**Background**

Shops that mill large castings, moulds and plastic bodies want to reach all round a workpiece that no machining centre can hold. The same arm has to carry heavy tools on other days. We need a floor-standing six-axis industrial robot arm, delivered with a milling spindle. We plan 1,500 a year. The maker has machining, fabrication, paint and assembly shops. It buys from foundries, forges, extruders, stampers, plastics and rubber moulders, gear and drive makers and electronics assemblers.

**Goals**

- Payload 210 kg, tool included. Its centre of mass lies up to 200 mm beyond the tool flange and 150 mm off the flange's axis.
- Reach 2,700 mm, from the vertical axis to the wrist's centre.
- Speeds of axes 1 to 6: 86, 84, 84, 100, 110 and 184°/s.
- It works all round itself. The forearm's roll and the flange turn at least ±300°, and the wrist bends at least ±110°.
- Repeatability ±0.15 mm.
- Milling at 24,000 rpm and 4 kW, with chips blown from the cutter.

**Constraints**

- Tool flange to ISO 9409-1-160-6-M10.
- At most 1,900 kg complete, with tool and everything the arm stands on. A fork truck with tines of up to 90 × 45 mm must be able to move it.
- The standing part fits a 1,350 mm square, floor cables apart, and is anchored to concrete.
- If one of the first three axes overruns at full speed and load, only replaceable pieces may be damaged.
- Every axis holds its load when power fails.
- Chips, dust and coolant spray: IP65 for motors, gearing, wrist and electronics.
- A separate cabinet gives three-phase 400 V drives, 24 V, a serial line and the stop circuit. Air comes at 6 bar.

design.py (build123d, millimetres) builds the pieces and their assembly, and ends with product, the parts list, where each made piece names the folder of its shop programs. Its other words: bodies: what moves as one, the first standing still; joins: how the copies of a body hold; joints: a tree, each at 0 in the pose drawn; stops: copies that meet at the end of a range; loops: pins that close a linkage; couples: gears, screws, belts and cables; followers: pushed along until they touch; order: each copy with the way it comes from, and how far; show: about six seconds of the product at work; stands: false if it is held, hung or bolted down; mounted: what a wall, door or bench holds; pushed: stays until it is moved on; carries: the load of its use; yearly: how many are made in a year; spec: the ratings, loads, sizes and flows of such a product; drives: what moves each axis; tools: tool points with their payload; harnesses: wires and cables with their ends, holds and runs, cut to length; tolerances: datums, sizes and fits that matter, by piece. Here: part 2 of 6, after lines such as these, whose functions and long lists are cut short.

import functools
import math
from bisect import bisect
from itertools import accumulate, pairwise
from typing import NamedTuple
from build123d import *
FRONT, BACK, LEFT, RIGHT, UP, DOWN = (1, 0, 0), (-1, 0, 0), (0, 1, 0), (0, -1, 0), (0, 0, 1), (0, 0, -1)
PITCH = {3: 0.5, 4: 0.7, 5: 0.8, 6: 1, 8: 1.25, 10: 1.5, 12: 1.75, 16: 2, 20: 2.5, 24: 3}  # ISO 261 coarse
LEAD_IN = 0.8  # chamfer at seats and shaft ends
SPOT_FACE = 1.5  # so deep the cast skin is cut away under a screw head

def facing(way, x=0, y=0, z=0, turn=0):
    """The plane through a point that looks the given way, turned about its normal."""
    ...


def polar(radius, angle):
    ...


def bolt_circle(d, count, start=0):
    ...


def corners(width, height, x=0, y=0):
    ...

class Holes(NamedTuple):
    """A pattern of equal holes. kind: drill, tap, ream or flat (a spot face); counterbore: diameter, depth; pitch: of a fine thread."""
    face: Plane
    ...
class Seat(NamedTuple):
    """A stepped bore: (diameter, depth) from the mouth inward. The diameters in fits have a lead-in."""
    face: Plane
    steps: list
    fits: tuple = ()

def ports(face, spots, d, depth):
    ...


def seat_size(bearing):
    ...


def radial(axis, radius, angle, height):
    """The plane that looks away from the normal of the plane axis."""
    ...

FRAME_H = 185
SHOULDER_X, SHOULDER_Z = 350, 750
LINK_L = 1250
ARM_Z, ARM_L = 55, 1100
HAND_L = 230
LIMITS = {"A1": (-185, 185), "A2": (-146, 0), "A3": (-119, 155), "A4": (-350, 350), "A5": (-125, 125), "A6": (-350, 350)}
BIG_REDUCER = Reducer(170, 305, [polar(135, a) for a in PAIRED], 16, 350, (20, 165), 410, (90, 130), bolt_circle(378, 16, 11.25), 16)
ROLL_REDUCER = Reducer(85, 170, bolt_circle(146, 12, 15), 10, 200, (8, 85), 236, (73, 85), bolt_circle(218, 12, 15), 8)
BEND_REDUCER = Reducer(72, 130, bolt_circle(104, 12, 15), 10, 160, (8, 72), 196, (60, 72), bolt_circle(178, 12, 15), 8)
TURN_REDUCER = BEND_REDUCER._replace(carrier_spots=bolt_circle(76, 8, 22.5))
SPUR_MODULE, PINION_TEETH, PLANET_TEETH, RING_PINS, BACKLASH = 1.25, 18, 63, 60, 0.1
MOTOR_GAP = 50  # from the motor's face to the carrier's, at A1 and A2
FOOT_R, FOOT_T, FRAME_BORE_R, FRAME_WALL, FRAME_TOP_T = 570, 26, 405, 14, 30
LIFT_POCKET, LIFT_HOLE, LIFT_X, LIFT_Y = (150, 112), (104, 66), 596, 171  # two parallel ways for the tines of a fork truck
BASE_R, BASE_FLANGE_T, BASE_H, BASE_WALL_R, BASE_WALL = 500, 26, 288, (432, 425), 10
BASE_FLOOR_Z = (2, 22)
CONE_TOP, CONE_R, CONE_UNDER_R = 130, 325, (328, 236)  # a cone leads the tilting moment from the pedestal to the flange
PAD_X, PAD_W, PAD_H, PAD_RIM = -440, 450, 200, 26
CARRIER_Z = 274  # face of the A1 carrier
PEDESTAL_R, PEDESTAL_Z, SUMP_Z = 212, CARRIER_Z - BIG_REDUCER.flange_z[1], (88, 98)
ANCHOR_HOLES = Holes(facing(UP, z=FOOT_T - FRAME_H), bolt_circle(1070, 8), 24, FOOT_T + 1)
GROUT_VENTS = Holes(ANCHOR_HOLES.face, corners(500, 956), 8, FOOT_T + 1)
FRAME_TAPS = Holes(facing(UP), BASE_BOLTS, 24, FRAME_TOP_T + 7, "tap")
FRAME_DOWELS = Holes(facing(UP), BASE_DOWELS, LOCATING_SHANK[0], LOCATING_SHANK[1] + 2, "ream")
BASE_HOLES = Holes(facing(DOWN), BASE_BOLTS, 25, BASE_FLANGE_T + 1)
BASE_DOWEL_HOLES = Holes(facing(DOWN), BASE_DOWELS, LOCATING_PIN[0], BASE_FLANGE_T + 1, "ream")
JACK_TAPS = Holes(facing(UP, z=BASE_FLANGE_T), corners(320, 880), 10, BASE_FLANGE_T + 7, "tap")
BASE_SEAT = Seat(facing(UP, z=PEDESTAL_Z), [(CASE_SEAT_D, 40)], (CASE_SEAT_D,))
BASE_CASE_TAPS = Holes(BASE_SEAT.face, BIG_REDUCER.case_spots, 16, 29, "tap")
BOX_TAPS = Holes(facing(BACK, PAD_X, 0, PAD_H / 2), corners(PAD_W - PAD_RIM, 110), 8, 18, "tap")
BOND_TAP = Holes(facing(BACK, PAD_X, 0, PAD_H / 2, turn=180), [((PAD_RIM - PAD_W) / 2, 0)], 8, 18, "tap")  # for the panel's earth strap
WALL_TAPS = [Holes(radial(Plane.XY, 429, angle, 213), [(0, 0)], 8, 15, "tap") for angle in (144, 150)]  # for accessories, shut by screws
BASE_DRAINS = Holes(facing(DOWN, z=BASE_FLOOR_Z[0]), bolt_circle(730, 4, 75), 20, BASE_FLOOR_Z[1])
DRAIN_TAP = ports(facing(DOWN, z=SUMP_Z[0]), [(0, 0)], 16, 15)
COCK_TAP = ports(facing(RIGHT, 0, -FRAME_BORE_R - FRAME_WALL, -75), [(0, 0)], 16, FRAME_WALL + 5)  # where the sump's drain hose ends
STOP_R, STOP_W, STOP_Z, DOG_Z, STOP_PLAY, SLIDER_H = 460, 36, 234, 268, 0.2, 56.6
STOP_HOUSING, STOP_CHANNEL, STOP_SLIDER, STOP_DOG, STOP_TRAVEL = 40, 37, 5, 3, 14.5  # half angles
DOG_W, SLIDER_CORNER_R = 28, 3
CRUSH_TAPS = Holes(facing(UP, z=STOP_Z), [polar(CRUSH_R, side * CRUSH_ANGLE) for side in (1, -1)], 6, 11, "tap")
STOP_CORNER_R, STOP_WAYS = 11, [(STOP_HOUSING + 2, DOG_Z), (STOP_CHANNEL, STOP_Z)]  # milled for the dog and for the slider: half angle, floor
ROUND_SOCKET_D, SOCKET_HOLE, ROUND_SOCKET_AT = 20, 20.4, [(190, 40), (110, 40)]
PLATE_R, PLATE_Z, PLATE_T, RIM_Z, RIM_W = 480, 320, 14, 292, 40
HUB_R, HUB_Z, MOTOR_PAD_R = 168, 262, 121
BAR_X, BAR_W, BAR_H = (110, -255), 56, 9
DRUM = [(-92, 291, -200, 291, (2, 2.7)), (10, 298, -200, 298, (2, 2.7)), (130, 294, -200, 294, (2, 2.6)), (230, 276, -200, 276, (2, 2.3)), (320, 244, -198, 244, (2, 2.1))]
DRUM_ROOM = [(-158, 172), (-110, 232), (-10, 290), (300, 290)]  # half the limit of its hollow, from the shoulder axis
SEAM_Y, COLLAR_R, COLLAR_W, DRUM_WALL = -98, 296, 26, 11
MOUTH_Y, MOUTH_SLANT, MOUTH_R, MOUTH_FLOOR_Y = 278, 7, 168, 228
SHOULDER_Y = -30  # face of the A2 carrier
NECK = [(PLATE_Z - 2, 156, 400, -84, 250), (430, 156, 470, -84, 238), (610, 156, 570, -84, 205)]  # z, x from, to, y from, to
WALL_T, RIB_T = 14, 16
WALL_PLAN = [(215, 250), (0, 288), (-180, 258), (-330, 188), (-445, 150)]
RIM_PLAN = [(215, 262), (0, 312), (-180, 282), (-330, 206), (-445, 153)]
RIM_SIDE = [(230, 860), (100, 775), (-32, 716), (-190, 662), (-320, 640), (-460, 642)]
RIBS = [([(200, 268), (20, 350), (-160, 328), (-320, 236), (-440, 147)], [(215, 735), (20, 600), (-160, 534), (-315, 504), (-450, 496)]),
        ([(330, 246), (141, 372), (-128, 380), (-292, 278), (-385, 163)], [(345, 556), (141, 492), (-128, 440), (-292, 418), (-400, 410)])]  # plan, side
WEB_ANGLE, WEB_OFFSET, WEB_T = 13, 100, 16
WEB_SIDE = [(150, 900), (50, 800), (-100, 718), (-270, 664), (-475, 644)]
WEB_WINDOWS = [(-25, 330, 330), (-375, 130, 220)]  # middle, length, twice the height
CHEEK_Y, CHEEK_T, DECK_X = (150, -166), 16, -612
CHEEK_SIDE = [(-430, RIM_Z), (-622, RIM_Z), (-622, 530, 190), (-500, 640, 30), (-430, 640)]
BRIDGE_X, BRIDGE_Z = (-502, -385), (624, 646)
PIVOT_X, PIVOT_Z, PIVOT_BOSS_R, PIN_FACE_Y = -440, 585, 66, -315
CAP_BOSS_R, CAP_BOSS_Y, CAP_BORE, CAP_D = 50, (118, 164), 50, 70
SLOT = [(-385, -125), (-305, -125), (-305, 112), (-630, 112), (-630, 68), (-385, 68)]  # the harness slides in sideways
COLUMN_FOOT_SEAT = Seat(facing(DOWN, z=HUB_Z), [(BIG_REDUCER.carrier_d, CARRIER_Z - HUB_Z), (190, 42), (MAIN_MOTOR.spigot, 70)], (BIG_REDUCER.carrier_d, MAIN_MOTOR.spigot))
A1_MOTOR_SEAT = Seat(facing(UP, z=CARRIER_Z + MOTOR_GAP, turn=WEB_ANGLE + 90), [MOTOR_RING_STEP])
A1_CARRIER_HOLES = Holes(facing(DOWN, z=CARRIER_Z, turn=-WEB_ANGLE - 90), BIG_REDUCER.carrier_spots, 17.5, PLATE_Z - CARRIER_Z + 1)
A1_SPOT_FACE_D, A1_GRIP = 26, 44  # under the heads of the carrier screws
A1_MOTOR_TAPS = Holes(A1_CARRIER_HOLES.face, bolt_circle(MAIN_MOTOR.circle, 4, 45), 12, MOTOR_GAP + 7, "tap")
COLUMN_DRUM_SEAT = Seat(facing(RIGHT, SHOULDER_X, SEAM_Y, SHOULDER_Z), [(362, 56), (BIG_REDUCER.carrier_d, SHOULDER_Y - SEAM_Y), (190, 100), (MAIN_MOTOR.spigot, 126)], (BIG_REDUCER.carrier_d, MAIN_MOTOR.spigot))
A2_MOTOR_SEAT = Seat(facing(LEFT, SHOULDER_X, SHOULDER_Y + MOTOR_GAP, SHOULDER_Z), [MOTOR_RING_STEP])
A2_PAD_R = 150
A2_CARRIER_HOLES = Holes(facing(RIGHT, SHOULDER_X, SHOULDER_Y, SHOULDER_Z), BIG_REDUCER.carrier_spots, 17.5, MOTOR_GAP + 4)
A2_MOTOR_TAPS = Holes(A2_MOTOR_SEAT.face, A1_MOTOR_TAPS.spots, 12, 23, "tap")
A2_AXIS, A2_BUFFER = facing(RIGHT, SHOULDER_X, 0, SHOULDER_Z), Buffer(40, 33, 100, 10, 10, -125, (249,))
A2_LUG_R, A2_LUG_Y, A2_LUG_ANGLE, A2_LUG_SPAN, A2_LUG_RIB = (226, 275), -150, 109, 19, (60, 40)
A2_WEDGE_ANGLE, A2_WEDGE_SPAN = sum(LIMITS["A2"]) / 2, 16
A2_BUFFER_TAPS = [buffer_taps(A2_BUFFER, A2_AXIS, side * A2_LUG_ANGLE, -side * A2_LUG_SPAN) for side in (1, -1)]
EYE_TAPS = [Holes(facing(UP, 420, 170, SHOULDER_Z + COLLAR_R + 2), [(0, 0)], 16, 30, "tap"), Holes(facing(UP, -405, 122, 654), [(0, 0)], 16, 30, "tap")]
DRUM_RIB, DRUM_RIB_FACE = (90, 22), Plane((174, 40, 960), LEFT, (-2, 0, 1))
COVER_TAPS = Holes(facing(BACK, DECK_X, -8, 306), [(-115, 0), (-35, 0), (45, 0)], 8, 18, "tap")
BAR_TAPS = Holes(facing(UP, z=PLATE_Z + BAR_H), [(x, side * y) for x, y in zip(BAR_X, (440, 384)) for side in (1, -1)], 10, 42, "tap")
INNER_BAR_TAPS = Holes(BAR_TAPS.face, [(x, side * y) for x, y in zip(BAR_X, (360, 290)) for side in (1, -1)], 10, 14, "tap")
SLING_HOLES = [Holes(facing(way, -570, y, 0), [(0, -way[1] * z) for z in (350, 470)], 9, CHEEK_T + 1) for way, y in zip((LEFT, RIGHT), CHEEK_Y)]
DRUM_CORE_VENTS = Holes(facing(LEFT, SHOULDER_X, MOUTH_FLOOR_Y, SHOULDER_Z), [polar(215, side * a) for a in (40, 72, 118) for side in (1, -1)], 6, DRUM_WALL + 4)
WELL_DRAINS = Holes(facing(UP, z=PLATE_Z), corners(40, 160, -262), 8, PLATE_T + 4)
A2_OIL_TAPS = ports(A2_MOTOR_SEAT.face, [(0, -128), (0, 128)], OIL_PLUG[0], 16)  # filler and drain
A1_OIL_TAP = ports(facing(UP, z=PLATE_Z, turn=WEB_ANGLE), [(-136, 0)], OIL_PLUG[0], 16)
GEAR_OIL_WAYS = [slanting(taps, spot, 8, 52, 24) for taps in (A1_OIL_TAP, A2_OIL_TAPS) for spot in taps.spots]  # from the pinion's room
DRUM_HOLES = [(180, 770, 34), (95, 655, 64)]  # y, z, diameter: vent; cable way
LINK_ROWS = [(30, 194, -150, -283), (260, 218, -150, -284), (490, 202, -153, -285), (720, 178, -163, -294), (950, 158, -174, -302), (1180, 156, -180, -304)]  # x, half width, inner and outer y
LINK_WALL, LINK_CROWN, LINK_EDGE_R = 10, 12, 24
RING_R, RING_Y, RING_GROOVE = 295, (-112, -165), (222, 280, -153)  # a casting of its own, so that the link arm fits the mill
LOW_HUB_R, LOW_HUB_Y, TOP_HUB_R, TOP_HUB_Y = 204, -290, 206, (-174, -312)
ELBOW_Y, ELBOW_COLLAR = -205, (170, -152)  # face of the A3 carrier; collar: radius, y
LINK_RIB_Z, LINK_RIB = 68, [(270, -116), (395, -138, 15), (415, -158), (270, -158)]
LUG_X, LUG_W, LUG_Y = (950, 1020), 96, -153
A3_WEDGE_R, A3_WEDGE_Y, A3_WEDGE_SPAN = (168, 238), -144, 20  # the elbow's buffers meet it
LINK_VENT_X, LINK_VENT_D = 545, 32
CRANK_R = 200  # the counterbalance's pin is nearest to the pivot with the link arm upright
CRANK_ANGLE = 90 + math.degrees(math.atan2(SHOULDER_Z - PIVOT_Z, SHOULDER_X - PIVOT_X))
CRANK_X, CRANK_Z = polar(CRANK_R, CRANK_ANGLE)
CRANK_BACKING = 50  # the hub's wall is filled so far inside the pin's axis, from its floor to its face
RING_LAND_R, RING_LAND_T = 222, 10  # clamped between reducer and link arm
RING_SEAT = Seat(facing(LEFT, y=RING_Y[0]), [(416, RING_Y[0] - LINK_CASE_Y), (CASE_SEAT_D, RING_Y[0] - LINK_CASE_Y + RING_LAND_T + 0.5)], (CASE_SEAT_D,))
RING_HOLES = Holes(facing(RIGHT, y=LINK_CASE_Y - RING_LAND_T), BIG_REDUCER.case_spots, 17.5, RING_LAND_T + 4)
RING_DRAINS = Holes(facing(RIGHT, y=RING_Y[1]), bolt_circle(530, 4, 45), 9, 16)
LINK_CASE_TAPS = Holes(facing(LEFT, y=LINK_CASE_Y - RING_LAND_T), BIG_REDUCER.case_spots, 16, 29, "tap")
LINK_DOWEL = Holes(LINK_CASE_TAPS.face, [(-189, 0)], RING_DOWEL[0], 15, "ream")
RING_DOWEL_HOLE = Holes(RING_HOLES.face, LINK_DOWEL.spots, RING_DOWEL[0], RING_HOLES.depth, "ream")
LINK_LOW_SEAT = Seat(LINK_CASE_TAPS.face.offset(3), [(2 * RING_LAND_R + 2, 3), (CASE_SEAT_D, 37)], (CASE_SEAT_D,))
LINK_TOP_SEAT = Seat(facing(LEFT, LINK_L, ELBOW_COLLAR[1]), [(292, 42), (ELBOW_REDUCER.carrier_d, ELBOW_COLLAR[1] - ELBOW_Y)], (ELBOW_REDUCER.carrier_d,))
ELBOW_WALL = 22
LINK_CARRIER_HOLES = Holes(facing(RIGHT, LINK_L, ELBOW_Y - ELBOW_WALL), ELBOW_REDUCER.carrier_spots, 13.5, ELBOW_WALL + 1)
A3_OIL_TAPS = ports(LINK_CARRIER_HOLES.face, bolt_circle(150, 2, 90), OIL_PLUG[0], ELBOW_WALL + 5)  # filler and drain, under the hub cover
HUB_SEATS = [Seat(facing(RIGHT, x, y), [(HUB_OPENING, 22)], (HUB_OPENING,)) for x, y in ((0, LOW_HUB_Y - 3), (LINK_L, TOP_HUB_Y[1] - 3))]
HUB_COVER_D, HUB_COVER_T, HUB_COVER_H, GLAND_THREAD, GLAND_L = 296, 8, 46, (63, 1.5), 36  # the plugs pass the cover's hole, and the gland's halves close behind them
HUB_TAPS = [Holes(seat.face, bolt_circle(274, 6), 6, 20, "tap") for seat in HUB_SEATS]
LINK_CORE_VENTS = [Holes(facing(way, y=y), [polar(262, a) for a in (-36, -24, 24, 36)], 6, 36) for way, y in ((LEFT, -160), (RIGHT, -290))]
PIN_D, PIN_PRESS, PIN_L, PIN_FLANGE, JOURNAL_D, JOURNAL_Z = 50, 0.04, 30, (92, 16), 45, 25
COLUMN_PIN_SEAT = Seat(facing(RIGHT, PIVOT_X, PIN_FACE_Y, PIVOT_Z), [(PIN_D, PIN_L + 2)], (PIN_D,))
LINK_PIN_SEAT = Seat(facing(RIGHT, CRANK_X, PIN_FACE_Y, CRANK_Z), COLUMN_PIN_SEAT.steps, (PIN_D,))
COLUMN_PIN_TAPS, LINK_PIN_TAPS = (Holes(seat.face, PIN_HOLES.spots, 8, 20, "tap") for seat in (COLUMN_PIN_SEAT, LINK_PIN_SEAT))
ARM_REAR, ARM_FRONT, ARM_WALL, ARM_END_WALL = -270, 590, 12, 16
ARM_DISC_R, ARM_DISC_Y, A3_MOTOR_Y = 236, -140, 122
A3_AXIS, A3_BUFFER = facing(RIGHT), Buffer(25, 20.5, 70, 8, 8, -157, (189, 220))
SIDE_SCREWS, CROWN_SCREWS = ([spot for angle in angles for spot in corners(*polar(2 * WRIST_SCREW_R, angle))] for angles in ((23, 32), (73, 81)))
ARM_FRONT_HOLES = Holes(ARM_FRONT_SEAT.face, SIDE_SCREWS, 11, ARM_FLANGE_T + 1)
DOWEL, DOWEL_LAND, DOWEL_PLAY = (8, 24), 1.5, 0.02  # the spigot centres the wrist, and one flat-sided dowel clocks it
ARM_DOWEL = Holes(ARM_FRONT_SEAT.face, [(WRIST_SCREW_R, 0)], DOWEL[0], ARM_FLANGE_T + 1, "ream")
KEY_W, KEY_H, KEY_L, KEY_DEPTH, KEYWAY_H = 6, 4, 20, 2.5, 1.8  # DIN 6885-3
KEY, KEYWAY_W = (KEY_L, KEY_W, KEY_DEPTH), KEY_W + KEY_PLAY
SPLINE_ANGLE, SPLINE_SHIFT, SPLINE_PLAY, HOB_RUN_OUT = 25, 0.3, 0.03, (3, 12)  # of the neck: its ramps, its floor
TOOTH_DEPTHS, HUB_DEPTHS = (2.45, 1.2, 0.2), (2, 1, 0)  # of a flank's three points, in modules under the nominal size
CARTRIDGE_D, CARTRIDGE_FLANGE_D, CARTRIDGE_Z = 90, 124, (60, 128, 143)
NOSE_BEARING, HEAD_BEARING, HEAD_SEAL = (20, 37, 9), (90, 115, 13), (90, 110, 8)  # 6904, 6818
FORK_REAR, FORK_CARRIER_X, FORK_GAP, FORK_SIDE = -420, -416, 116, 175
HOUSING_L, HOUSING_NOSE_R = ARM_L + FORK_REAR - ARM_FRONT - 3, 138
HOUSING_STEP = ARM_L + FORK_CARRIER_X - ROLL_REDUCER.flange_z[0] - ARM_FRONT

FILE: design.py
HOUSING_HOLES = ARM_FRONT_HOLES._replace(face=facing(DOWN), spots=CROWN_SCREWS)
HOUSING_DOWEL = Holes(facing(DOWN), ARM_DOWEL.spots, DOWEL[0], DOWEL[1] / 2)
HOUSING_CASE_TAPS = Holes(facing(DOWN, z=HOUSING_STEP), ROLL_REDUCER.case_spots, 8, 21, "tap")
HEAD_HUB_R, HEAD_Y, HEAD_NOSE_R, HEAD_NOSE_X, HEAD_CASE_X = 86, (-112, 72), 112, 204, 125
HEAD_CARRIER_Y = CARTRIDGE_Z[1] - BEND_REDUCER.flange_z[0]
HEAD_LEFT_SEAT = Seat(facing(LEFT, y=HEAD_Y[1]), [(BEND_REDUCER.carrier_d, HEAD_Y[1] - HEAD_CARRIER_Y)], (BEND_REDUCER.carrier_d,))
HEAD_CARRIER_TAPS = Holes(facing(LEFT, y=HEAD_CARRIER_Y), BEND_REDUCER.carrier_spots, 10, 23, "tap")
HEAD_RING = (42, 33)  # a ring inside keeps these taps blind, out of the oil: inner radius, y
HEAD_RIGHT_SEAT = Seat(facing(RIGHT, y=HEAD_Y[0]), [(seat_size(HEAD_BEARING), HEAD_BEARING[2]), (HEAD_SEAL[1], 22), (102, 30)], (seat_size(HEAD_BEARING), HEAD_SEAL[1]))
HEAD_NOSE_SEAT = Seat(facing(FRONT, HEAD_NOSE_X), [(202, 66), (TURN_REDUCER.flange_d, HEAD_NOSE_X - HEAD_CASE_X), (140, 100)], (TURN_REDUCER.flange_d,))
HEAD_CASE_TAPS = Holes(facing(FRONT, HEAD_CASE_X), TURN_REDUCER.case_spots, 8, 21, "tap")
# The stops of A5: one degree past each limit, the swing head's nose lies in a vee of two buffers in the fork's throat
A5_BUFFER, A5_BUFFER_STUD, A5_BUFFER_X, A5_BUFFER_SPLAY = (50, 25), (8, 14), 170, 30
A5_BUFFER_TAPS = [Holes(Plane(Rot(0, end * (LIMITS["A5"][1] + 1), 0) * Rot(side * A5_BUFFER_SPLAY, 0, 0) * facing((0, 0, end), A5_BUFFER_X, 0, -end * (HEAD_NOSE_R + A5_BUFFER[1])).location),
                        [(0, 0)], A5_BUFFER_STUD[0], A5_BUFFER_STUD[1] + 3, "tap") for end in (1, -1) for side in (1, -1)]
# Tool flange to ISO 9409-1-160-6-M10; z = 0 is its face
FLANGE_D, FLANGE_T, FLANGE_BORE, FLANGE_NECK_D, FLANGE_SKIRT, FLANGE_HOLE_D = 200, 23, (100, 8), 196, 7, 40
FLANGE_L = HAND_L - HEAD_CASE_X - TURN_REDUCER.length
FLANGE_PCD = 160
FLANGE_TAPS = Holes(facing(UP), bolt_circle(FLANGE_PCD, 6), 10, 18, "tap")
FLANGE_DOWEL = Holes(facing(UP), [(0, FLANGE_PCD / 2)], 10, 12, "ream")
FLANGE_HOLES = Holes(facing(UP, z=-FLANGE_BORE[1]), TURN_REDUCER.carrier_spots, 11, 26, counterbore=(18, 11))

# ---- Spindle and its mount; z runs out of the flange, x toward the cutter ----
ADAPTER_FOOT, ADAPTER_D, ADAPTER_L, ADAPTER_BORE = (224, 62), 190, 172, 84
ADAPTER_GROOVE = (208, 26, 36)  # diameter, from, to
ADAPTER_PORT, ADAPTER_FLAT_Z = Holes(facing(RIGHT, 0, -92, 122), [(0, 0)], ROUND_SOCKET_D + 0.5, 56), 102  # for the spindle's leads
TOOL_SOCKET_FLANGE, TOOL_SOCKET_TAPS = (32, 3), Holes(ADAPTER_PORT.face, corners(24, 24), 3, 9, "tap")
ADAPTER_HOLES = Holes(facing(UP, z=ADAPTER_L), FLANGE_TAPS.spots, 11, ADAPTER_L + 1, counterbore=(18, 127))
ADAPTER_TAPS = Holes(ADAPTER_HOLES.face, bolt_circle(150, 6, 30), 10, 23, "tap")
TOOL_TURN = 60  # the tool sits one hole on from the flange's zero, so that its lead winds up alike at both ends of A6
ADAPTER_DOWEL = Holes(facing(DOWN), [polar(FLANGE_PCD / 2, TOOL_TURN - 90)], 10, 13, "ream")
TOOL_PLATE, TOOL_PLATE_T = (330, 210), 30
TOOL_PLATE_HOLES = Holes(facing(UP, z=TOOL_PLATE_T), ADAPTER_TAPS.spots, 11, TOOL_PLATE_T + 1, counterbore=(18, 11))
TOOL_PLATE_TAPS = Holes(TOOL_PLATE_HOLES.face, corners(150, 176, 35), 10, TOOL_PLATE_T + 4, "tap")
# Each joint of the mount has a round dowel and a flat-sided one, which bears only across the line between them
PLATE_DOWELS = Holes(ADAPTER_HOLES.face, bolt_circle(112, 2), DOWEL[0], DOWEL[1] / 2, "ream")
PLATE_DOWEL_HOLES = Holes(TOOL_PLATE_HOLES.face, PLATE_DOWELS.spots, DOWEL[0], TOOL_PLATE_T + 1, "ream")
BRACKET_DOWELS = Holes(TOOL_PLATE_HOLES.face, [(35, -88), (35, 88)], DOWEL[0], DOWEL[1] / 2, "ream")
SPINDLE_Z, BRACKET_X, BRACKET_R, BRACKET_FOOT = 128, (-60, 245), 78, (190, 202, 20)
BRACKET_HOLES = Holes(facing(DOWN), TOOL_PLATE_TAPS.spots, 11, BRACKET_FOOT[2] + 1)
BRACKET_SPOT_FACES = Holes(facing(UP, z=BRACKET_FOOT[2]), BRACKET_HOLES.spots, 18, SPOT_FACE, "flat")
BRACKET_DOWEL_HOLES = Holes(BRACKET_HOLES.face, BRACKET_DOWELS.spots, DOWEL[0], BRACKET_HOLES.depth, "ream")
BRACKET_SEAT = Seat(facing(BACK, BRACKET_X[0], 0, SPINDLE_Z), [(112, 34)], (112,))
BRACKET_TAPS = Holes(BRACKET_SEAT.face, bolt_circle(141, 6), 6, 15, "tap")
LEAD_NOTCH = (24, 66)  # in the seat, where the spindle's leads pass as it slides in: width, depth from the axis
SPINDLE_D, SPINDLE_TAIL, SPINDLE_NOSE, CUTTER = 128, 225, 325, (12, 80)
SPINDLE_PORTS, SPINDLE_PORT_L, NOZZLE_H = bolt_circle(76, 4), 18, 26
NOZZLE_TAP = ports(facing(UP, 212, 0, SPINDLE_Z + 74), [(0, 0)], 10, 13)
NOZZLE_TUBE, NOZZLE_PATH, JET_D = (6, 4), (44, 20, 45, 58), 2  # it aims at the cutter's tip: diameter, bore; straight, bend radius, angle, straight
BRACKET_WINDOW, BRACKET_WINDOW_X = (76, 34), 122

# ---- Harness clamps (DIN 3015) and zero gauges ----
CLAMP, CLAMP_SCREWS, TRUNK_D, BRANCH_D, TWIG_D = (30, 70, 48), [(0, -26), (0, 26)], 40, 32, 21
MAIN_CABLE_D = 13  # to the motors of A1 to A3: four cores of 4 mm2 and a brake pair
CLAMP_PLATE_T = 6  # the tapped plate of the clamp that hangs under the column, which is screwed from above and points toward the hub that the loop winds on
CLAMP_TAPS = [Holes(face, CLAMP_SCREWS, 6, 20, "tap") for face in (
    facing(UP, *polar(360, 140), BASE_FLOOR_Z[1] + 8, turn=50), facing(DOWN, *polar(300, 150), PLATE_Z - PLATE_T, turn=-205),
    facing(UP, -165, -345, PLATE_Z, turn=-28), facing(UP, 195, -385, PLATE_Z, turn=-15),
    facing(UP, 425, -10, 216, turn=125), facing(LEFT, -165, 116, 112, turn=165))]
HANGER_HOLES = Holes(Plane(CLAMP_TAPS[1].face.location * facing(DOWN, z=-PLATE_T).location), CLAMP_SCREWS, 6.6, PLATE_T + 1)
# An earth wire crosses each joint from A1 to A4, between bare bosses: on the base; two each on column, link arm and forearm; on the fork
EARTH_BOSS = (20, 14)
EARTH_TAPS = [Holes(face, [(0, 0)], 6, 12, "tap") for face in (
    facing(UP, *polar(350, 196), BASE_FLOOR_Z[1] + 10), facing(UP, -190, -45, PLATE_Z + 8), facing(UP, 20, -300, PLATE_Z + 8),
    facing(RIGHT, -60, -225, -60), facing(RIGHT, LINK_L + 60, ELBOW_Y - ELBOW_WALL),
    facing(LEFT, -90, 112, 225), facing(UP, 215, 0, 299), facing(UP, 20, -146, 142))]
LEAD_CLAMP, LEAD_CLAMP_SCREWS, CONDUIT_D = (30, 50, 36), [(0, -16.5), (0, 16.5)], 25  # for the spindle's lead, on the fork and on the tool plate's edge
LEAD_CLAMP_TAPS = [Holes(face, LEAD_CLAMP_SCREWS, 6, 17, "tap") for face in (facing(UP, -60, -146, 148, turn=-25), facing(BACK, -TOOL_PLATE[0] / 2, -35, TOOL_PLATE_T / 2, turn=-90))]
# A gauge's sprung pin is pushed out by the mastering tool, and drops into a notch in the next link at A1 0, A2 -90, A3 90, A4 0, A5 -90 and A6 0
GAUGE_D, GAUGE_L, GAUGE_THREAD, GAUGE_EAR, GAUGE_EAR_T = 16, 16, 10, 26, 12
A1_MARK, A2_MARK_R, A3_MARK, A3_MARK_Y, A4_MARK_X, A5_MARK_R, A6_MARK, A6_MARK_X = (497, -22), 251, 148, -136, -434, 160, 325, 193
GAUGE_TAPS = [ports(face, [(0, 0)], GAUGE_THREAD, GAUGE_EAR_T + 2.5) for face in (
    facing(UP, *polar(*A1_MARK), RIM_Z + GAUGE_EAR_T, turn=A1_MARK[1]),
    Plane(facing(RIGHT, y=RING_Y[1]).location * Pos(polar(A2_MARK_R, -90 - A2_LUG_ANGLE))),
    radial(facing(RIGHT, LINK_L), ARM_DISC_R + 3 + GAUGE_EAR_T, A3_MARK, -A3_MARK_Y),
    facing(DOWN, A4_MARK_X, 0, -HOUSING_NOSE_R - 3 - GAUGE_EAR_T),
    facing(LEFT, 0, FORK_GAP + GAUGE_EAR_T, A5_MARK_R),
    radial(facing(FRONT), HEAD_NOSE_R + 1, A6_MARK, A6_MARK_X))]
NOTCHES = [Holes(face, [(0, 0)], 5, 0.5) for face in (
    facing(UP, *polar(*A1_MARK), BASE_H, turn=A1_MARK[1]),
    Plane(A2_AXIS.location * Pos(*polar(A2_MARK_R, -A2_LUG_ANGLE), -A2_LUG_Y)),
    radial(A3_AXIS, ARM_DISC_R, A3_MARK + 90, -A3_MARK_Y),
    radial(Plane.XY, HOUSING_NOSE_R, -90, ARM_L + A4_MARK_X - ARM_FRONT),
    facing(LEFT, A5_MARK_R, HEAD_NOSE_R),
    radial(Plane.XY, FLANGE_NECK_D / 2, A6_MARK + 90, A6_MARK_X - HAND_L))]


# ---- Sketches and cutters that several pieces share ----
def outline(points):
    """A face through corners (u, v) or (u, v, radius)."""
    face = Face(Wire.make_polygon([p[:2] for p in points]))
    for u, v, radius in (p for p in points if len(p) > 2):
        face = face.fillet_2d(radius, [face.vertices().sort_by_distance((u, v, 0))[0]])
    return face if face.normal_at().Z > 0 else -face


def turned(profile, at=Plane.XY):
    """A profile of (radius, height) revolved about the normal of a plane."""
    return at * Solid.revolve(Plane.XZ * outline(profile), 360, Axis.Z)


def rod(d, start, end, at=Plane.XY):
    return Solid.make_cylinder(d / 2, end - start, at.offset(start))


def sleeve(d, bore, start, end, at=Plane.XY):
    return turned([(bore / 2, start), (d / 2, start), (d / 2, end), (bore / 2, end)], at)


def chamfered(profile, *which, size=LEAD_IN):
    """The profile with the corners of these numbers broken."""
    points = []
    for k, corner in enumerate(profile):
        beside = (profile[k - 1], profile[(k + 1) % len(profile)])
        points += [tuple(Vector(corner) + (Vector(p[:2]) - Vector(corner)).normalized() * size)[:2] for p in beside] if k in which else [corner]
    return points


def sector(r0, r1, z0, z1, half_angle):
    """Part of a ring about Z, to both sides of +X."""
    return Solid.revolve(Plane.XZ * outline([(r0, z0), (r1, z0), (r1, z1), (r0, z1)]), 2 * half_angle, Axis.Z).rotate(Axis.Z, -half_angle)


def pilot(holes):
    """Diameter and depth of the drill that goes first."""
    if holes.kind == "tap":
        pitch = holes.pitch or PITCH[holes.d]
        return round(holes.d - pitch, 1), holes.depth + 2 * pitch
    if holes.kind == "ream":
        return holes.d - (0.5 if holes.d > 13 else 0.2), holes.depth + 1
    return holes.d, holes.depth


def drilled(*patterns):
    """The metal that patterns of holes take away."""
    cutters = []
    for holes in patterns:
        steps = [step for step in dict.fromkeys([holes.counterbore, (holes.d, holes.depth), pilot(holes)]) if step[0]]
        profile, top = [(0, 1)], 1
        for d, depth in steps:
            profile += [(d / 2, top), (d / 2, -depth)]
            top = -depth
        hole = turned([*profile, (0, top - 0.3 * steps[-1][0])])
        cutters += [holes.face.location * Pos(spot) * hole for spot in holes.spots]
    return cutters


def spot_faced(*patterns):
    """The cast skin that is cut away under screw heads."""
    return [cutter for holes in patterns for cutter in bosses(holes, holes.d, holes.depth)]


def bored(*seats, stock=0):
    """The metal that stepped bores take away; with stock, what is cored for them."""
    cutters = []
    for seat in seats:
        profile, top = [], stock
        for d, depth in seat.steps:
            r, lead = d / 2 - stock, LEAD_IN * (d in seat.fits and not stock)
            profile += [*dict.fromkeys([(r + lead, top), (r, top - lead)]), (r, stock - depth)]
            top = stock - depth
        cutters.append(turned([(0, stock), *profile, (0, top)], seat.face))
    return cutters


def section(x, half, below, above, upper_n, lower_n):
    """A superellipse across X. n: 2 an ellipse, 3 full, 6 nearly square."""
    edges = []
    for high, n in ((above, upper_n), (below, lower_n)):
        turns = [k * math.pi / 400 for k in range(401)]
        fine = [Vector(x, half * math.copysign(abs(math.cos(t)) ** (2 / n), math.cos(t)), high * round(math.sin(t), 12) ** (2 / n)) for t in turns]
        run = [0, *accumulate((b - a).length for a, b in zip(fine, fine[1:]))]
        spots = [(bisect(run, s := run[-1] * k / 16) - 1, s) for k in range(1, 16)]
        points = [fine[0], *(fine[i] + (fine[i + 1] - fine[i]) * ((s - run[i]) / (run[i + 1] - run[i])) for i, s in spots), fine[-1]]
        ways = [Vector(0, 0, math.copysign(run[-1] / 16, way * high)) for way in (1, -1)]
        edges.append(Edge.make_spline(points, ways, parameters=list(range(17)), scale=False))
    return Wire(edges)


def even(rows, count):
    """Rows at even steps, on curves that pass through the given ones and never overshoot them."""
    rates = [[(v - u) / (b[0] - a[0]) for u, v in zip(a, b)] for a, b in zip(rows, rows[1:])]
    slopes = [rates[0], *([2 * p * q / (p + q) if p * q > 0 else 0 for p, q in zip(a, b)] for a, b in zip(rates, rates[1:])), rates[-1]]
    for i in range(count):
        x = rows[0][0] + (rows[-1][0] - rows[0][0]) * i / (count - 1)
        k = min(bisect([row[0] for row in rows], x), len(rows) - 1) - 1
        h = rows[k + 1][0] - rows[k][0]
        t = (x - rows[k][0]) / h
        yield [(1 + 2 * t) * (1 - t) ** 2 * a + t * (1 - t) ** 2 * h * p + t * t * (3 - 2 * t) * b + t * t * (t - 1) * h * q
               for a, b, p, q in zip(rows[k], rows[k + 1], slopes[k], slopes[k + 1])]


def body(rows, wall=0, at=Plane.XY, count=14):
    """A smooth solid along X through rows (x, half width, below, above, fullness); with wall, the room inside it."""
    rows = [(x, half - wall, below + wall, above - wall, *(n if isinstance(n, tuple) else (n, n))) for x, half, below, above, n in rows]
    return Solid.make_loft([at * section(*row) for row in even(rows, count)])


def beyond(plane, size=2000):
    """All that lies before a plane."""
    return Solid.make_box(size, size, size, plane.shift_origin(plane.from_local_coords((-size / 2, -size / 2))))


def band(curve, width):
    """The face between a smooth curve and its copy, lower by width."""
    upper, lower = (Edge.make_spline([Vector(u, v - drop) for u, v in curve]) for drop in (0, width))
    return Face(Wire([upper, Edge.make_line(upper @ 1, lower @ 1), lower, Edge.make_line(lower @ 0, upper @ 0)]))


def shelf(plan, width, side, thickness):
    """A rib that follows one curve seen from above and another seen from the side."""
    return (Solid.extrude(band(plan, width), (0, 0, 1200)) & Solid.extrude(Plane.XZ * band(side, thickness), (0, 600, 0))).solid()


def strip(path, t):
    """The section of bent sheet that starts along +u with its thickness toward +v: lengths and (angle, inside radius) in turn."""
    place, faces = Location(), []
    for step in path:
        if isinstance(step, tuple):
            angle, radius = step
            centre = t + radius if angle > 0 else -radius
            faces.append(place * Face.revolve(Edge.make_line((0, 0), (0, t)), abs(angle), Axis((0, centre, 0), (0, 0, angle))))
            place *= Pos(0, centre) * Rot(0, 0, angle) * Pos(0, -centre)
        else:
            faces.append(place * outline([(0, 0), (step, 0), (step, t), (0, t)]))
            place *= Pos(step, 0)
    return (Sketch() + [face if face.normal_at().Z > 0 else -face for face in faces]).face()


def teardrop(radii, x):
    """Two circles, at the origin and at x behind it, and the tangents between them."""
    angle = 90 + math.degrees(math.asin((radii[0] - radii[1]) / -x))
    (ax, ay), (bx, by) = polar(radii[0], angle), polar(radii[1], angle)
    return Face(Wire([Edge.make_three_point_arc((ax, -ay), (radii[0], 0), (ax, ay)), Edge.make_line((ax, ay), (x + bx, by)),
                      Edge.make_three_point_arc((x + bx, by), (x - radii[1], 0), (x + bx, -by)), Edge.make_line((x + bx, -by), (ax, -ay))]))


def half_tooth(module, teeth, backlash, radius, angle=20, shift=0):
    """Half the angle that an involute tooth takes up at a radius."""
    pitch_r, pressure = module * teeth / 2, math.radians(angle)
    here, thickness = math.acos(min(1, pitch_r * math.cos(pressure) / radius)), module * (math.pi / 2 + 2 * shift * math.tan(pressure)) - backlash
    return math.degrees(thickness / (2 * pitch_r) + math.tan(pressure) - pressure - math.tan(here) + here)


def spline_flanks(spline, hub=False):
    """The flanks of a splined shaft with a gap on +X, or of the hole for it, in order round the axis and each as three points."""
    d, module, teeth = spline
    radii = [d / 2 - module * depth for depth in (HUB_DEPTHS if hub else TOOTH_DEPTHS)]
    halves = [(r, half_tooth(module, teeth, SPLINE_PLAY * (not hub), r, SPLINE_ANGLE, SPLINE_SHIFT)) for r in radii]
    return [[polar(r, 360 * (k + 0.5) / teeth - side * half) for r, half in halves[::side]] for k in range(teeth) for side in (1, -1)]


def spline_section(spline, hub=False):
    flanks = spline_flanks(spline, hub)
    return Face(Wire([edge for a, b in pairwise([*flanks, flanks[0]]) for edge in (Edge.make_three_point_arc(*a), Edge.make_line(a[2], b[0]))]))


def spur_section(teeth):
    """An involute wheel with a tooth on +X."""
    pitch_r = SPUR_MODULE * teeth / 2
    root, tip = pitch_r - 1.25 * SPUR_MODULE, pitch_r + SPUR_MODULE
    start = max(root, pitch_r * math.cos(math.radians(20)))
    edges = []
    for k in range(teeth):
        def flank(radius, side, tooth=k):
            return polar(radius, 360 * tooth / teeth + side * half_tooth(SPUR_MODULE, teeth, BACKLASH, radius))
        for side in (-1, 1):
            edges.append(Edge.make_three_point_arc(flank(start, side), flank(pitch_r, side), flank(tip, side)))
            if start > root:
                edges.append(Edge.make_line(flank(root, side), flank(start, side)))
        edges += [Edge.make_line(flank(tip, -1), flank(tip, 1)), Edge.make_line(flank(root, 1), flank(root, -1, k + 1))]
    return Face(Wire(edges))


def keyseat(d, z, length=KEY_L, width=KEY_W, depth=KEY_DEPTH):
    """A round-ended slot in the +X side of a shaft along Z."""
    floor = Plane((d / 2 - depth, 0, z), UP, FRONT)
    with BuildSketch() as slot:
        SlotOverall(length, width)
    return Solid.extrude(floor * slot.face(), (depth + 1, 0, 0))


def keyway(bore, start, end, width=KEYWAY_W, top=None):
    return Solid.make_box(top or bore / 2 + KEYWAY_H, width, end - start, Plane((0, -width / 2, start)))


def bosses(holes, d, length):
    """Round pads behind a pattern of holes."""
    return [holes.face.location * Pos(spot) * rod(d, -length, 0) for spot in holes.spots]


def stop_lug(radii, span, buffer):
    """A wedge on +X, its flanks square to the buffers that lie span degrees to either side."""
    apex = buffer.length / 2 / math.sin(math.radians(span))
    run, rise = polar(radii[1], span)
    return (sector(*radii, -1, 0, span).faces().sort_by(Axis.Z)[-1] & outline([(apex, 0), (apex + run, -rise), (apex + run, rise)])).face()


def gauge_ear(taps, length, angle):
    """The ear that carries a zero gauge. It runs so far, and at that angle in the gauge's face, to its root."""
    r = GAUGE_EAR / 2
    return taps.face.location * Rot(0, 0, angle) * Solid.extrude(outline([(-r, -r, 10), (length, -r), (length, r), (-r, r, 10)]), (0, 0, -GAUGE_EAR_T))


# ---- Castings. With stock, each function gives the raw casting. ----
def make_floor_frame(stock=0):
    wall_r, foot_z = FRAME_BORE_R + FRAME_WALL, FOOT_T - FRAME_H
    pockets = [facing(way, way[0] * LIFT_X, y, LIFT_POCKET[1] / 2 - FRAME_H) for way in (FRONT, BACK) for y in (-LIFT_Y, LIFT_Y)]
    with BuildPart() as frame:
        add(turned([(FRAME_BORE_R, -FRAME_H), (FOOT_R, -FRAME_H), (FOOT_R, foot_z, 10), (wall_r, foot_z, 14), (wall_r, -FRAME_TOP_T, 14),
                    (BASE_R, -FRAME_TOP_T, 6), (BASE_R, stock), (FRAME_BORE_R, stock)]))
        with BuildSketch(facing(BACK, PAD_X + 3)):  # room for the connector box
            Rectangle(2 * BASE_R, 2 * FRAME_TOP_T + 20)
        extrude(amount=100, mode=Mode.SUBTRACT)
        with BuildSketch(*pockets):
            RectangleRounded(*LIFT_POCKET, 16)
        extrude(amount=-LIFT_X / 2)
        add(rod(2 * FRAME_BORE_R, -FRAME_H, 0), mode=Mode.SUBTRACT)
        with BuildSketch(*pockets):
            RectangleRounded(*LIFT_HOLE, 10)
        extrude(amount=-LIFT_X / 2, mode=Mode.SUBTRACT)
        if not stock:
            add(drilled(ANCHOR_HOLES, GROUT_VENTS, FRAME_TAPS, FRAME_DOWELS, COCK_TAP), mode=Mode.SUBTRACT)
    return frame.part


def stop_way(half_angle, less=0, corner_r=STOP_CORNER_R):
    """An arc-shaped slot of the A1 stop, narrower by less on each side."""
    face = sector(STOP_R - STOP_W / 2 + less, STOP_R + STOP_W / 2 - less, -1, 0, half_angle).faces().sort_by(Axis.Z)[-1]
    return face.fillet_2d(corner_r, face.vertices())


def make_base(stock=0):
    (low_r, top_r), (under, floor) = BASE_WALL_R, BASE_FLOOR_Z
    sump_r, housing_r = BIG_REDUCER.case_d / 2 - 10, STOP_R + STOP_W / 2 + 10
    with BuildPart() as base:
        add(turned([(0, under), (FRAME_BORE_R - 8, under), (FRAME_BORE_R, 0), *([(FRAME_BORE_R, -stock)] if stock else []), (BASE_R, -stock), (BASE_R, BASE_FLANGE_T, 6),
                    (low_r, BASE_FLANGE_T, 10), (top_r, BASE_H), (0, BASE_H)]))
        add(beyond(BOX_TAPS.face), mode=Mode.SUBTRACT)
        with BuildSketch(BOX_TAPS.face):
            with Locations((0, -under / 2)):
                RectangleRounded(PAD_W, PAD_H - under, 12)
        extrude(amount=-100)
        housing = outline([(top_r - 5, STOP_Z - 50), (housing_r, STOP_Z - 10, 10), (housing_r, BASE_H), (top_r - 5, BASE_H)])
        revolve(Rot(0, 0, -STOP_HOUSING) * (Plane.XZ * housing), Axis.Z, 2 * STOP_HOUSING)
        add([gauge_ear(NOTCHES[0], 14, 180), *(boss for taps in WALL_TAPS for boss in bosses(taps, 20, 6))])
        for half_angle, z in STOP_WAYS:
            extrude(Pos(0, 0, z + stock) * stop_way(half_angle - math.degrees(stock / STOP_R), stock), BASE_H - z, mode=Mode.SUBTRACT)
        # The ring-shaped room of the harness, the oil sump and the hollow under it
        add(turned([(0, SUMP_Z[1]), (sump_r, SUMP_Z[1], 4), (sump_r, PEDESTAL_Z + stock), (PEDESTAL_R, PEDESTAL_Z + stock), (PEDESTAL_R, CONE_TOP, 12),
                    (CONE_R, floor, 40), (low_r - BASE_WALL, floor, 36), (top_r - BASE_WALL, BASE_H), (0, BASE_H)]), mode=Mode.SUBTRACT)
        add(turned([(0, 0), (CONE_UNDER_R[0], 0), (CONE_UNDER_R[1], SUMP_Z[0], 20), (0, SUMP_Z[0])]), mode=Mode.SUBTRACT)
        with BuildSketch(BOX_TAPS.face):
            RectangleRounded(PAD_W - 2 * PAD_RIM, PAD_H - 2 * PAD_RIM - 8, 30)
        extrude(amount=-110, mode=Mode.SUBTRACT)
        with BuildSketch(CLAMP_TAPS[0].face):
            RectangleRounded(CLAMP[0] + 8, CLAMP[1] + 8, 8)
        extrude(amount=-12)
        add(bosses(EARTH_TAPS[0], *EARTH_BOSS))
        add(bored(BASE_SEAT, stock=stock), mode=Mode.SUBTRACT)
        if not stock:
            add(drilled(BASE_HOLES, BASE_DOWEL_HOLES, JACK_TAPS, BASE_CASE_TAPS, BOX_TAPS, BOND_TAP, DRAIN_TAP, BASE_DRAINS, CRUSH_TAPS, *WALL_TAPS,
                        CLAMP_TAPS[0], EARTH_TAPS[0], NOTCHES[0]), mode=Mode.SUBTRACT)
    return base.part


def neck(wall=0):
    """The flaring foot under the drum; with wall, the room in it."""
    return Solid.make_loft([Pos(0, 0, z) * outline([(x, y, 60 - wall) for x, y in corners(x1 - x0 - 2 * wall, y1 - y0 - 2 * wall, (x0 + x1) / 2, (y0 + y1) / 2)]).outer_wire()
                            for z, x0, x1, y0, y1 in NECK])


def drum():
    """The shoulder's housing on its neck: a barrel, flattened behind, with a dished mouth and a double wall."""
    along, axis = Plane((SHOULDER_X, 0, SHOULDER_Z), LEFT, FRONT), facing(LEFT, SHOULDER_X, 0, SHOULDER_Z, turn=180)
    mouth = Plane((SHOULDER_X, MOUTH_Y, SHOULDER_Z), UP, (*polar(1, 90 - MOUTH_SLANT), 0))
    with BuildPart() as hollow:  # open toward the link arm
        add(turned([(MOUTH_R + 26, SEAM_Y - 10), (COLLAR_R - 20, SEAM_Y - 10), (COLLAR_R - DRUM_WALL, 20), (COLLAR_R - 16, 140), (COLLAR_R - 32, MOUTH_FLOOR_Y - DRUM_WALL, 15),
                    (MOUTH_R + DRUM_WALL, MOUTH_FLOOR_Y - DRUM_WALL, 15), (MOUTH_R + DRUM_WALL, 30), (MOUTH_R + 26, -20)], axis))
        extrude(axis * outline([*((-x, z) for x, z in DRUM_ROOM), *((-x, -z) for x, z in DRUM_ROOM[::-1])]), COLLAR_R, both=True, mode=Mode.INTERSECT)
        with BuildSketch(COLUMN_DRUM_SEAT.face):  # a rib under each stop lug
            for side in (1, -1):
                Rectangle(COLLAR_R, A2_LUG_RIB[0], rotation=side * A2_LUG_ANGLE, align=(Align.MIN, Align.CENTER))
        extrude(amount=A2_LUG_RIB[1], both=True, mode=Mode.SUBTRACT)
    with BuildPart() as shell:
        add(body(DRUM, at=along, count=6))
        add(neck())
        add(beyond(mouth), mode=Mode.SUBTRACT)
        add(body(DRUM, 16, along, 6) & beyond(axis.offset(MOUTH_FLOOR_Y)), mode=Mode.SUBTRACT)
    return shell.part, hollow.part

def make_column(stock=0):
    shell, hollow = drum()
    shoulder, pivot = facing(LEFT, SHOULDER_X, 0, SHOULDER_Z, turn=90), facing(LEFT, PIVOT_X, 0, PIVOT_Z)
    web = Plane.XZ.rotated((0, 0, WEB_ANGLE)).offset(WEB_OFFSET)
    under, pad_z = PLATE_Z - PLATE_T, CARRIER_Z + MOTOR_GAP + stock
    with BuildPart() as collar:
        add(turned([(0, SEAM_Y), (COLLAR_R + 2, SEAM_Y), (COLLAR_R + 2, SEAM_Y + COLLAR_W, 5), (0, SEAM_Y + COLLAR_W)], shoulder))
        add(beyond(facing(BACK, SHOULDER_X - 196)) - beyond(web.offset(1)), mode=Mode.SUBTRACT)
    with BuildPart() as column:
        # Plate, rear deck and the bars for the transport forks
        add(turned([(0, HUB_Z - stock), (HUB_R, HUB_Z - stock), (HUB_R, under - 16), (HUB_R + 70, under), (PLATE_R - RIM_W, under, 6), (PLATE_R - RIM_W, RIM_Z), (PLATE_R, RIM_Z, 4),
                    (PLATE_R, PLATE_Z, 9), (MOTOR_PAD_R, PLATE_Z), (MOTOR_PAD_R, pad_z), (0, pad_z)]))
        with BuildSketch(Plane.XY.offset(RIM_Z)):
            add(outline([(DECK_X, CHEEK_Y[1]), (-430, CHEEK_Y[1]), (-430, CHEEK_Y[0]), (DECK_X, CHEEK_Y[0])]))
        extrude(amount=PLATE_Z - RIM_Z)
        with BuildSketch(Plane.XY.offset(PLATE_Z)):
            with Locations([(x, 0) for x in BAR_X]):
                Rectangle(BAR_W, 2 * PLATE_R)
            Circle(PLATE_R - 10, mode=Mode.INTERSECT)
            Rectangle(2 * PLATE_R, 400, mode=Mode.SUBTRACT)
        extrude(amount=BAR_H)
        extrude(Pos(0, 0, RIM_Z) * outline([(*p, 14) for p in SLOT]), PLATE_Z - RIM_Z, mode=Mode.SUBTRACT)
        add(shell)
        add(collar.part)
        # The curved wall with its rim and two ribs
        add(shelf(WALL_PLAN, WALL_T, [(x, z - RIB_T / 2) for x, z in RIM_SIDE], 600) & beyond(facing(UP, z=PLATE_Z - 2)))
        add(shelf(RIM_PLAN, 52, RIM_SIDE, RIB_T))
        inside = Solid.extrude(band([(345, 200), *((x, y - WALL_T / 2) for x, y in WALL_PLAN)], 300), (0, 0, 1200))
        for plan, side in RIBS:
            add(shelf(plan, 140, side, RIB_T) - inside)
        # The web from the drum to the counterbalance's boss
        with BuildSketch(web):
            with BuildLine():
                top = Spline(*WEB_SIDE)
                Polyline(top @ 1, (WEB_SIDE[-1][0], PLATE_Z - 2), (WEB_SIDE[0][0], PLATE_Z - 2), top @ 0)
            make_face()
            for middle, length, height in WEB_WINDOWS:
                with Locations((middle, PLATE_Z)):
                    RectangleRounded(length, height, 50, mode=Mode.SUBTRACT)
        extrude(amount=WEB_T)
        # Cheeks, bridge and bosses at the rear
        for y in (CHEEK_Y[0], CHEEK_Y[1] + CHEEK_T):
            extrude(Plane.XZ.offset(-y) * outline(CHEEK_SIDE), CHEEK_T)
        with BuildSketch(Plane.XZ.offset(4 - CHEEK_Y[0])):
            with Locations((sum(BRIDGE_X) / 2, sum(BRIDGE_Z) / 2)):
                RectangleRounded(BRIDGE_X[1] - BRIDGE_X[0], BRIDGE_Z[1] - BRIDGE_Z[0], 8)
        extrude(amount=360)
        add(turned([(0, PIN_FACE_Y - stock), (PIVOT_BOSS_R - 14, PIN_FACE_Y - stock), (PIVOT_BOSS_R - 14, PIN_FACE_Y + 3), (PIVOT_BOSS_R, PIN_FACE_Y + 3, 10),
                    (PIVOT_BOSS_R, CHEEK_Y[1] + 8), (0, CHEEK_Y[1] + 8)], pivot))
        add(turned([(0, CAP_BOSS_Y[0]), (CAP_BOSS_R, CAP_BOSS_Y[0], 6), (CAP_BOSS_R, CAP_BOSS_Y[1], 8), (0, CAP_BOSS_Y[1])], pivot))
        # Hollows
        add(rod(2 * COLLAR_R + 10, SEAM_Y - 30, SEAM_Y, shoulder), mode=Mode.SUBTRACT)
        add(hollow, mode=Mode.SUBTRACT)
        add([*bosses(EYE_TAPS[0], 42, 46), *bosses(EYE_TAPS[1], 42, 42), gauge_ear(GAUGE_TAPS[0], 24, 180), *(boss for taps in EARTH_TAPS[1:3] for boss in bosses(taps, *EARTH_BOSS))])
        with BuildSketch(DRUM_RIB_FACE):
            SlotOverall(*DRUM_RIB)
        extrude(amount=-16)
        # The dog of the A1 stop and the lugs of the A2 stops
        extrude(Rot(0, 0, 180) * Pos(0, 0, DOG_Z + 2) * stop_way(STOP_DOG, (STOP_W - DOG_W) / 2, SLIDER_CORNER_R), RIM_Z - DOG_Z)
        for side in (1, -1):
            extrude(A2_AXIS.offset(-A2_LUG_Y) * (Rot(0, 0, side * A2_LUG_ANGLE) * stop_lug(A2_LUG_R, A2_LUG_SPAN, A2_BUFFER)), SEAM_Y + 10 - A2_LUG_Y, dir=LEFT)
        add(rod(CAP_BORE, CAP_BOSS_Y[0] - 1, CAP_BOSS_Y[1] + 1, pivot), mode=Mode.SUBTRACT)
        add(turned([(0, PIN_FACE_Y + PIN_L + 16), (44, PIN_FACE_Y + PIN_L + 16, 20), (36, CHEEK_Y[1] + CHEEK_T + 1), (0, CHEEK_Y[1] + CHEEK_T + 1)], pivot), mode=Mode.SUBTRACT)
        room = neck(WALL_T)
        add([room - turned([(0, -200), (COLLAR_R + 4, -200), (COLLAR_R + 4, 130), (COLLAR_R - 24, 300), (0, 300)], shoulder), Solid.extrude(room.faces().sort_by(Axis.Z)[0], (0, 0, -PLATE_T)) - rod(2 * HUB_R + 150, 0, 400)], mode=Mode.SUBTRACT)
        seat_y = SHOULDER_Y + MOTOR_GAP
        add(turned([(0, seat_y + stock), (A2_PAD_R, seat_y + stock), (A2_PAD_R, seat_y - 8), (MOUTH_R, seat_y - 8, 6), (MOUTH_R, 400), (0, 400)], shoulder), mode=Mode.SUBTRACT)
        add([rod(d, 100, SHOULDER_X - 60, facing(FRONT, 0, y, z)) for y, z, d in DRUM_HOLES], mode=Mode.SUBTRACT)
        add(bored(COLUMN_FOOT_SEAT, COLUMN_DRUM_SEAT, COLUMN_PIN_SEAT, stock=stock), mode=Mode.SUBTRACT)
        if not stock:
            add(bored(A1_MOTOR_SEAT, A2_MOTOR_SEAT), mode=Mode.SUBTRACT)
            add(bosses(A1_CARRIER_HOLES._replace(face=A1_CARRIER_HOLES.face.offset(-A1_GRIP)), A1_SPOT_FACE_D, 6), mode=Mode.SUBTRACT)
            add(drilled(A1_CARRIER_HOLES, A1_MOTOR_TAPS, A1_OIL_TAP, A2_CARRIER_HOLES, A2_MOTOR_TAPS, A2_OIL_TAPS, *A2_BUFFER_TAPS, COLUMN_PIN_TAPS, COVER_TAPS, BAR_TAPS,
                        INNER_BAR_TAPS, DRUM_CORE_VENTS, WELL_DRAINS, *SLING_HOLES, *EYE_TAPS, HANGER_HOLES, *CLAMP_TAPS[2:4], *EARTH_TAPS[1:3], GAUGE_TAPS[0], NOTCHES[1]), mode=Mode.SUBTRACT)
            add(drilled(*GEAR_OIL_WAYS), mode=Mode.SUBTRACT)
    return column.part


def link_shaft(wall=0):
    """The link arm between its hubs: a box section with crowned faces; with wall, the room in it."""
    wires = []
    for x, half, inner, outer in LINK_ROWS:
        half, inner, outer = half - wall, inner - wall, outer + wall
        ends = [(inner - LINK_CROWN, -half), (inner - LINK_CROWN, half), (outer + LINK_CROWN, half - 6), (outer + LINK_CROWN, 6 - half)]
        middles = [(inner, 0), ((inner + outer) / 2, half + 1), (outer, 0), ((inner + outer) / 2, -half - 1)]
        face = Face(Wire([Edge.make_three_point_arc(ends[k], middles[k], ends[(k + 1) % 4]) for k in range(4)]))
        wires.append(Plane.YZ.offset(x) * face.fillet_2d(LINK_EDGE_R - wall, face.vertices()).outer_wire())
    return Solid.make_loft(wires)


def make_link_arm(stock=0):
    low, top, crank = facing(LEFT, turn=180), facing(LEFT, LINK_L), facing(LEFT, CRANK_X, 0, CRANK_Z)
    pad_r, (collar_r, collar_y) = HUB_COVER_D / 2, ELBOW_COLLAR
    low_pad, top_pad = (seat.face.origin.Y - stock for seat in HUB_SEATS)
    with BuildPart() as room:
        add(link_shaft(LINK_WALL))
        add(turned([(0, -174), (LOW_HUB_R - LINK_WALL, -174), (LOW_HUB_R - LINK_WALL, LOW_HUB_Y + 12, 14), (0, LOW_HUB_Y + 12)], low))
        add(turned([(0, TOP_HUB_Y[0] - 12), (TOP_HUB_R - LINK_WALL, TOP_HUB_Y[0] - 12, 8), (TOP_HUB_R - LINK_WALL, TOP_HUB_Y[1] + 12, 30), (0, TOP_HUB_Y[1] + 12)], top))
        add(turned([(0, -140), (RING_R + 14, -140), (RING_R + 14, -179, 10), (LOW_HUB_R + 2, -179), (LOW_HUB_R + 2, -215, 8), (0, -215)], low), mode=Mode.SUBTRACT)
        add(turned([(0, -140), (158, -140), (158, ELBOW_Y - 16, 14), (120, ELBOW_Y - 16), (120, ELBOW_Y - ELBOW_WALL - stock), (0, ELBOW_Y - ELBOW_WALL - stock)], top), mode=Mode.SUBTRACT)
        add(beyond(radial(facing(RIGHT), CRANK_R - CRANK_BACKING, CRANK_ANGLE, 0)), mode=Mode.SUBTRACT)
    with BuildPart() as link:
        add(link_shaft())
        add(turned([(0, RING_Y[1]), (LOW_HUB_R, RING_Y[1]), (LOW_HUB_R, LOW_HUB_Y, 24), (pad_r, LOW_HUB_Y), (pad_r, low_pad), (0, low_pad)], low))
        add(turned([(0, collar_y), (collar_r, collar_y, 5), (collar_r, TOP_HUB_Y[0], 6), (TOP_HUB_R, TOP_HUB_Y[0], 18), (TOP_HUB_R, TOP_HUB_Y[1], 40),
                    (pad_r, TOP_HUB_Y[1]), (pad_r, top_pad), (0, top_pad)], top))
        add(turned([(0, PIN_FACE_Y - stock), (PIN_FLANGE[0] / 2 + 1, PIN_FACE_Y - stock), (PIN_FLANGE[0] / 2 + 1, -240, 30), (0, -240)], crank))
        for z in (-LINK_RIB_Z, LINK_RIB_Z):
            rib = Solid.extrude(Pos(0, 0, z - 15) * outline(LINK_RIB), (0, 0, 30))
            add(rib.fillet(9, rib.edges().filter_by(Plane.XY).filter_by(lambda e: e.center().Y > -150 and e.center().X > LINK_RIB[0][0] + 1)))
        with BuildSketch(facing(LEFT, sum(LUG_X) / 2, LUG_Y)):  # the elbow's stop
            RectangleRounded(LUG_X[1] - LUG_X[0], LUG_W, 16)
        extrude(amount=-32)
        extrude(facing(LEFT, LINK_L, A3_WEDGE_Y, turn=180) * stop_lug(A3_WEDGE_R, A3_WEDGE_SPAN, A3_BUFFER), 42, dir=RIGHT)
        add(Pos(0, -3, 0) * gauge_ear(GAUGE_TAPS[2], 59, 90))  # short at its tip, where the forearm passes
        add(room.part, mode=Mode.SUBTRACT)
        add(bosses(EARTH_TAPS[3], *EARTH_BOSS))
        add(rod(2 * RING_R + 4, 0, 80, LINK_LOW_SEAT.face), mode=Mode.SUBTRACT)
        add(rod(LINK_VENT_D, -200, -140, facing(LEFT, LINK_VENT_X)), mode=Mode.SUBTRACT)
        add(bored(LINK_LOW_SEAT, LINK_TOP_SEAT, LINK_PIN_SEAT, *HUB_SEATS, stock=stock), mode=Mode.SUBTRACT)
        if not stock:
            add(drilled(LINK_CASE_TAPS, LINK_DOWEL, LINK_CARRIER_HOLES, A3_OIL_TAPS, LINK_PIN_TAPS, *LINK_CORE_VENTS, *HUB_TAPS, *EARTH_TAPS[3:5], GAUGE_TAPS[2]), mode=Mode.SUBTRACT)
    return link.part


def make_stop_ring(stock=0):
    land_y, bore_r = RING_HOLES.face.origin.Y - stock, RING_SEAT.fits[0] / 2 - stock
    with BuildPart() as ring:
        add(turned([(bore_r, RING_Y[0]), (RING_R, RING_Y[0], 4), (RING_R, RING_Y[1], 12), (RING_LAND_R, RING_Y[1]), (RING_LAND_R, land_y), (bore_r, land_y)], facing(LEFT)))
        with BuildSketch(facing(RIGHT, y=RING_GROOVE[2])):  # the way of the shoulder's buffers
            Circle(RING_GROOVE[1])
            Circle(RING_GROOVE[0], mode=Mode.SUBTRACT)
            add(stop_lug((RING_GROOVE[0] - 2, RING_R), A2_WEDGE_SPAN, A2_BUFFER), rotation=A2_WEDGE_ANGLE, mode=Mode.SUBTRACT)
        extrude(amount=RING_GROOVE[2] - RING_Y[0], mode=Mode.SUBTRACT)
        add(bored(RING_SEAT, stock=stock), mode=Mode.SUBTRACT)
        if not stock:
            add(drilled(RING_HOLES, RING_DOWEL_HOLE, RING_DRAINS, GAUGE_TAPS[1]), mode=Mode.SUBTRACT)
    return ring.part
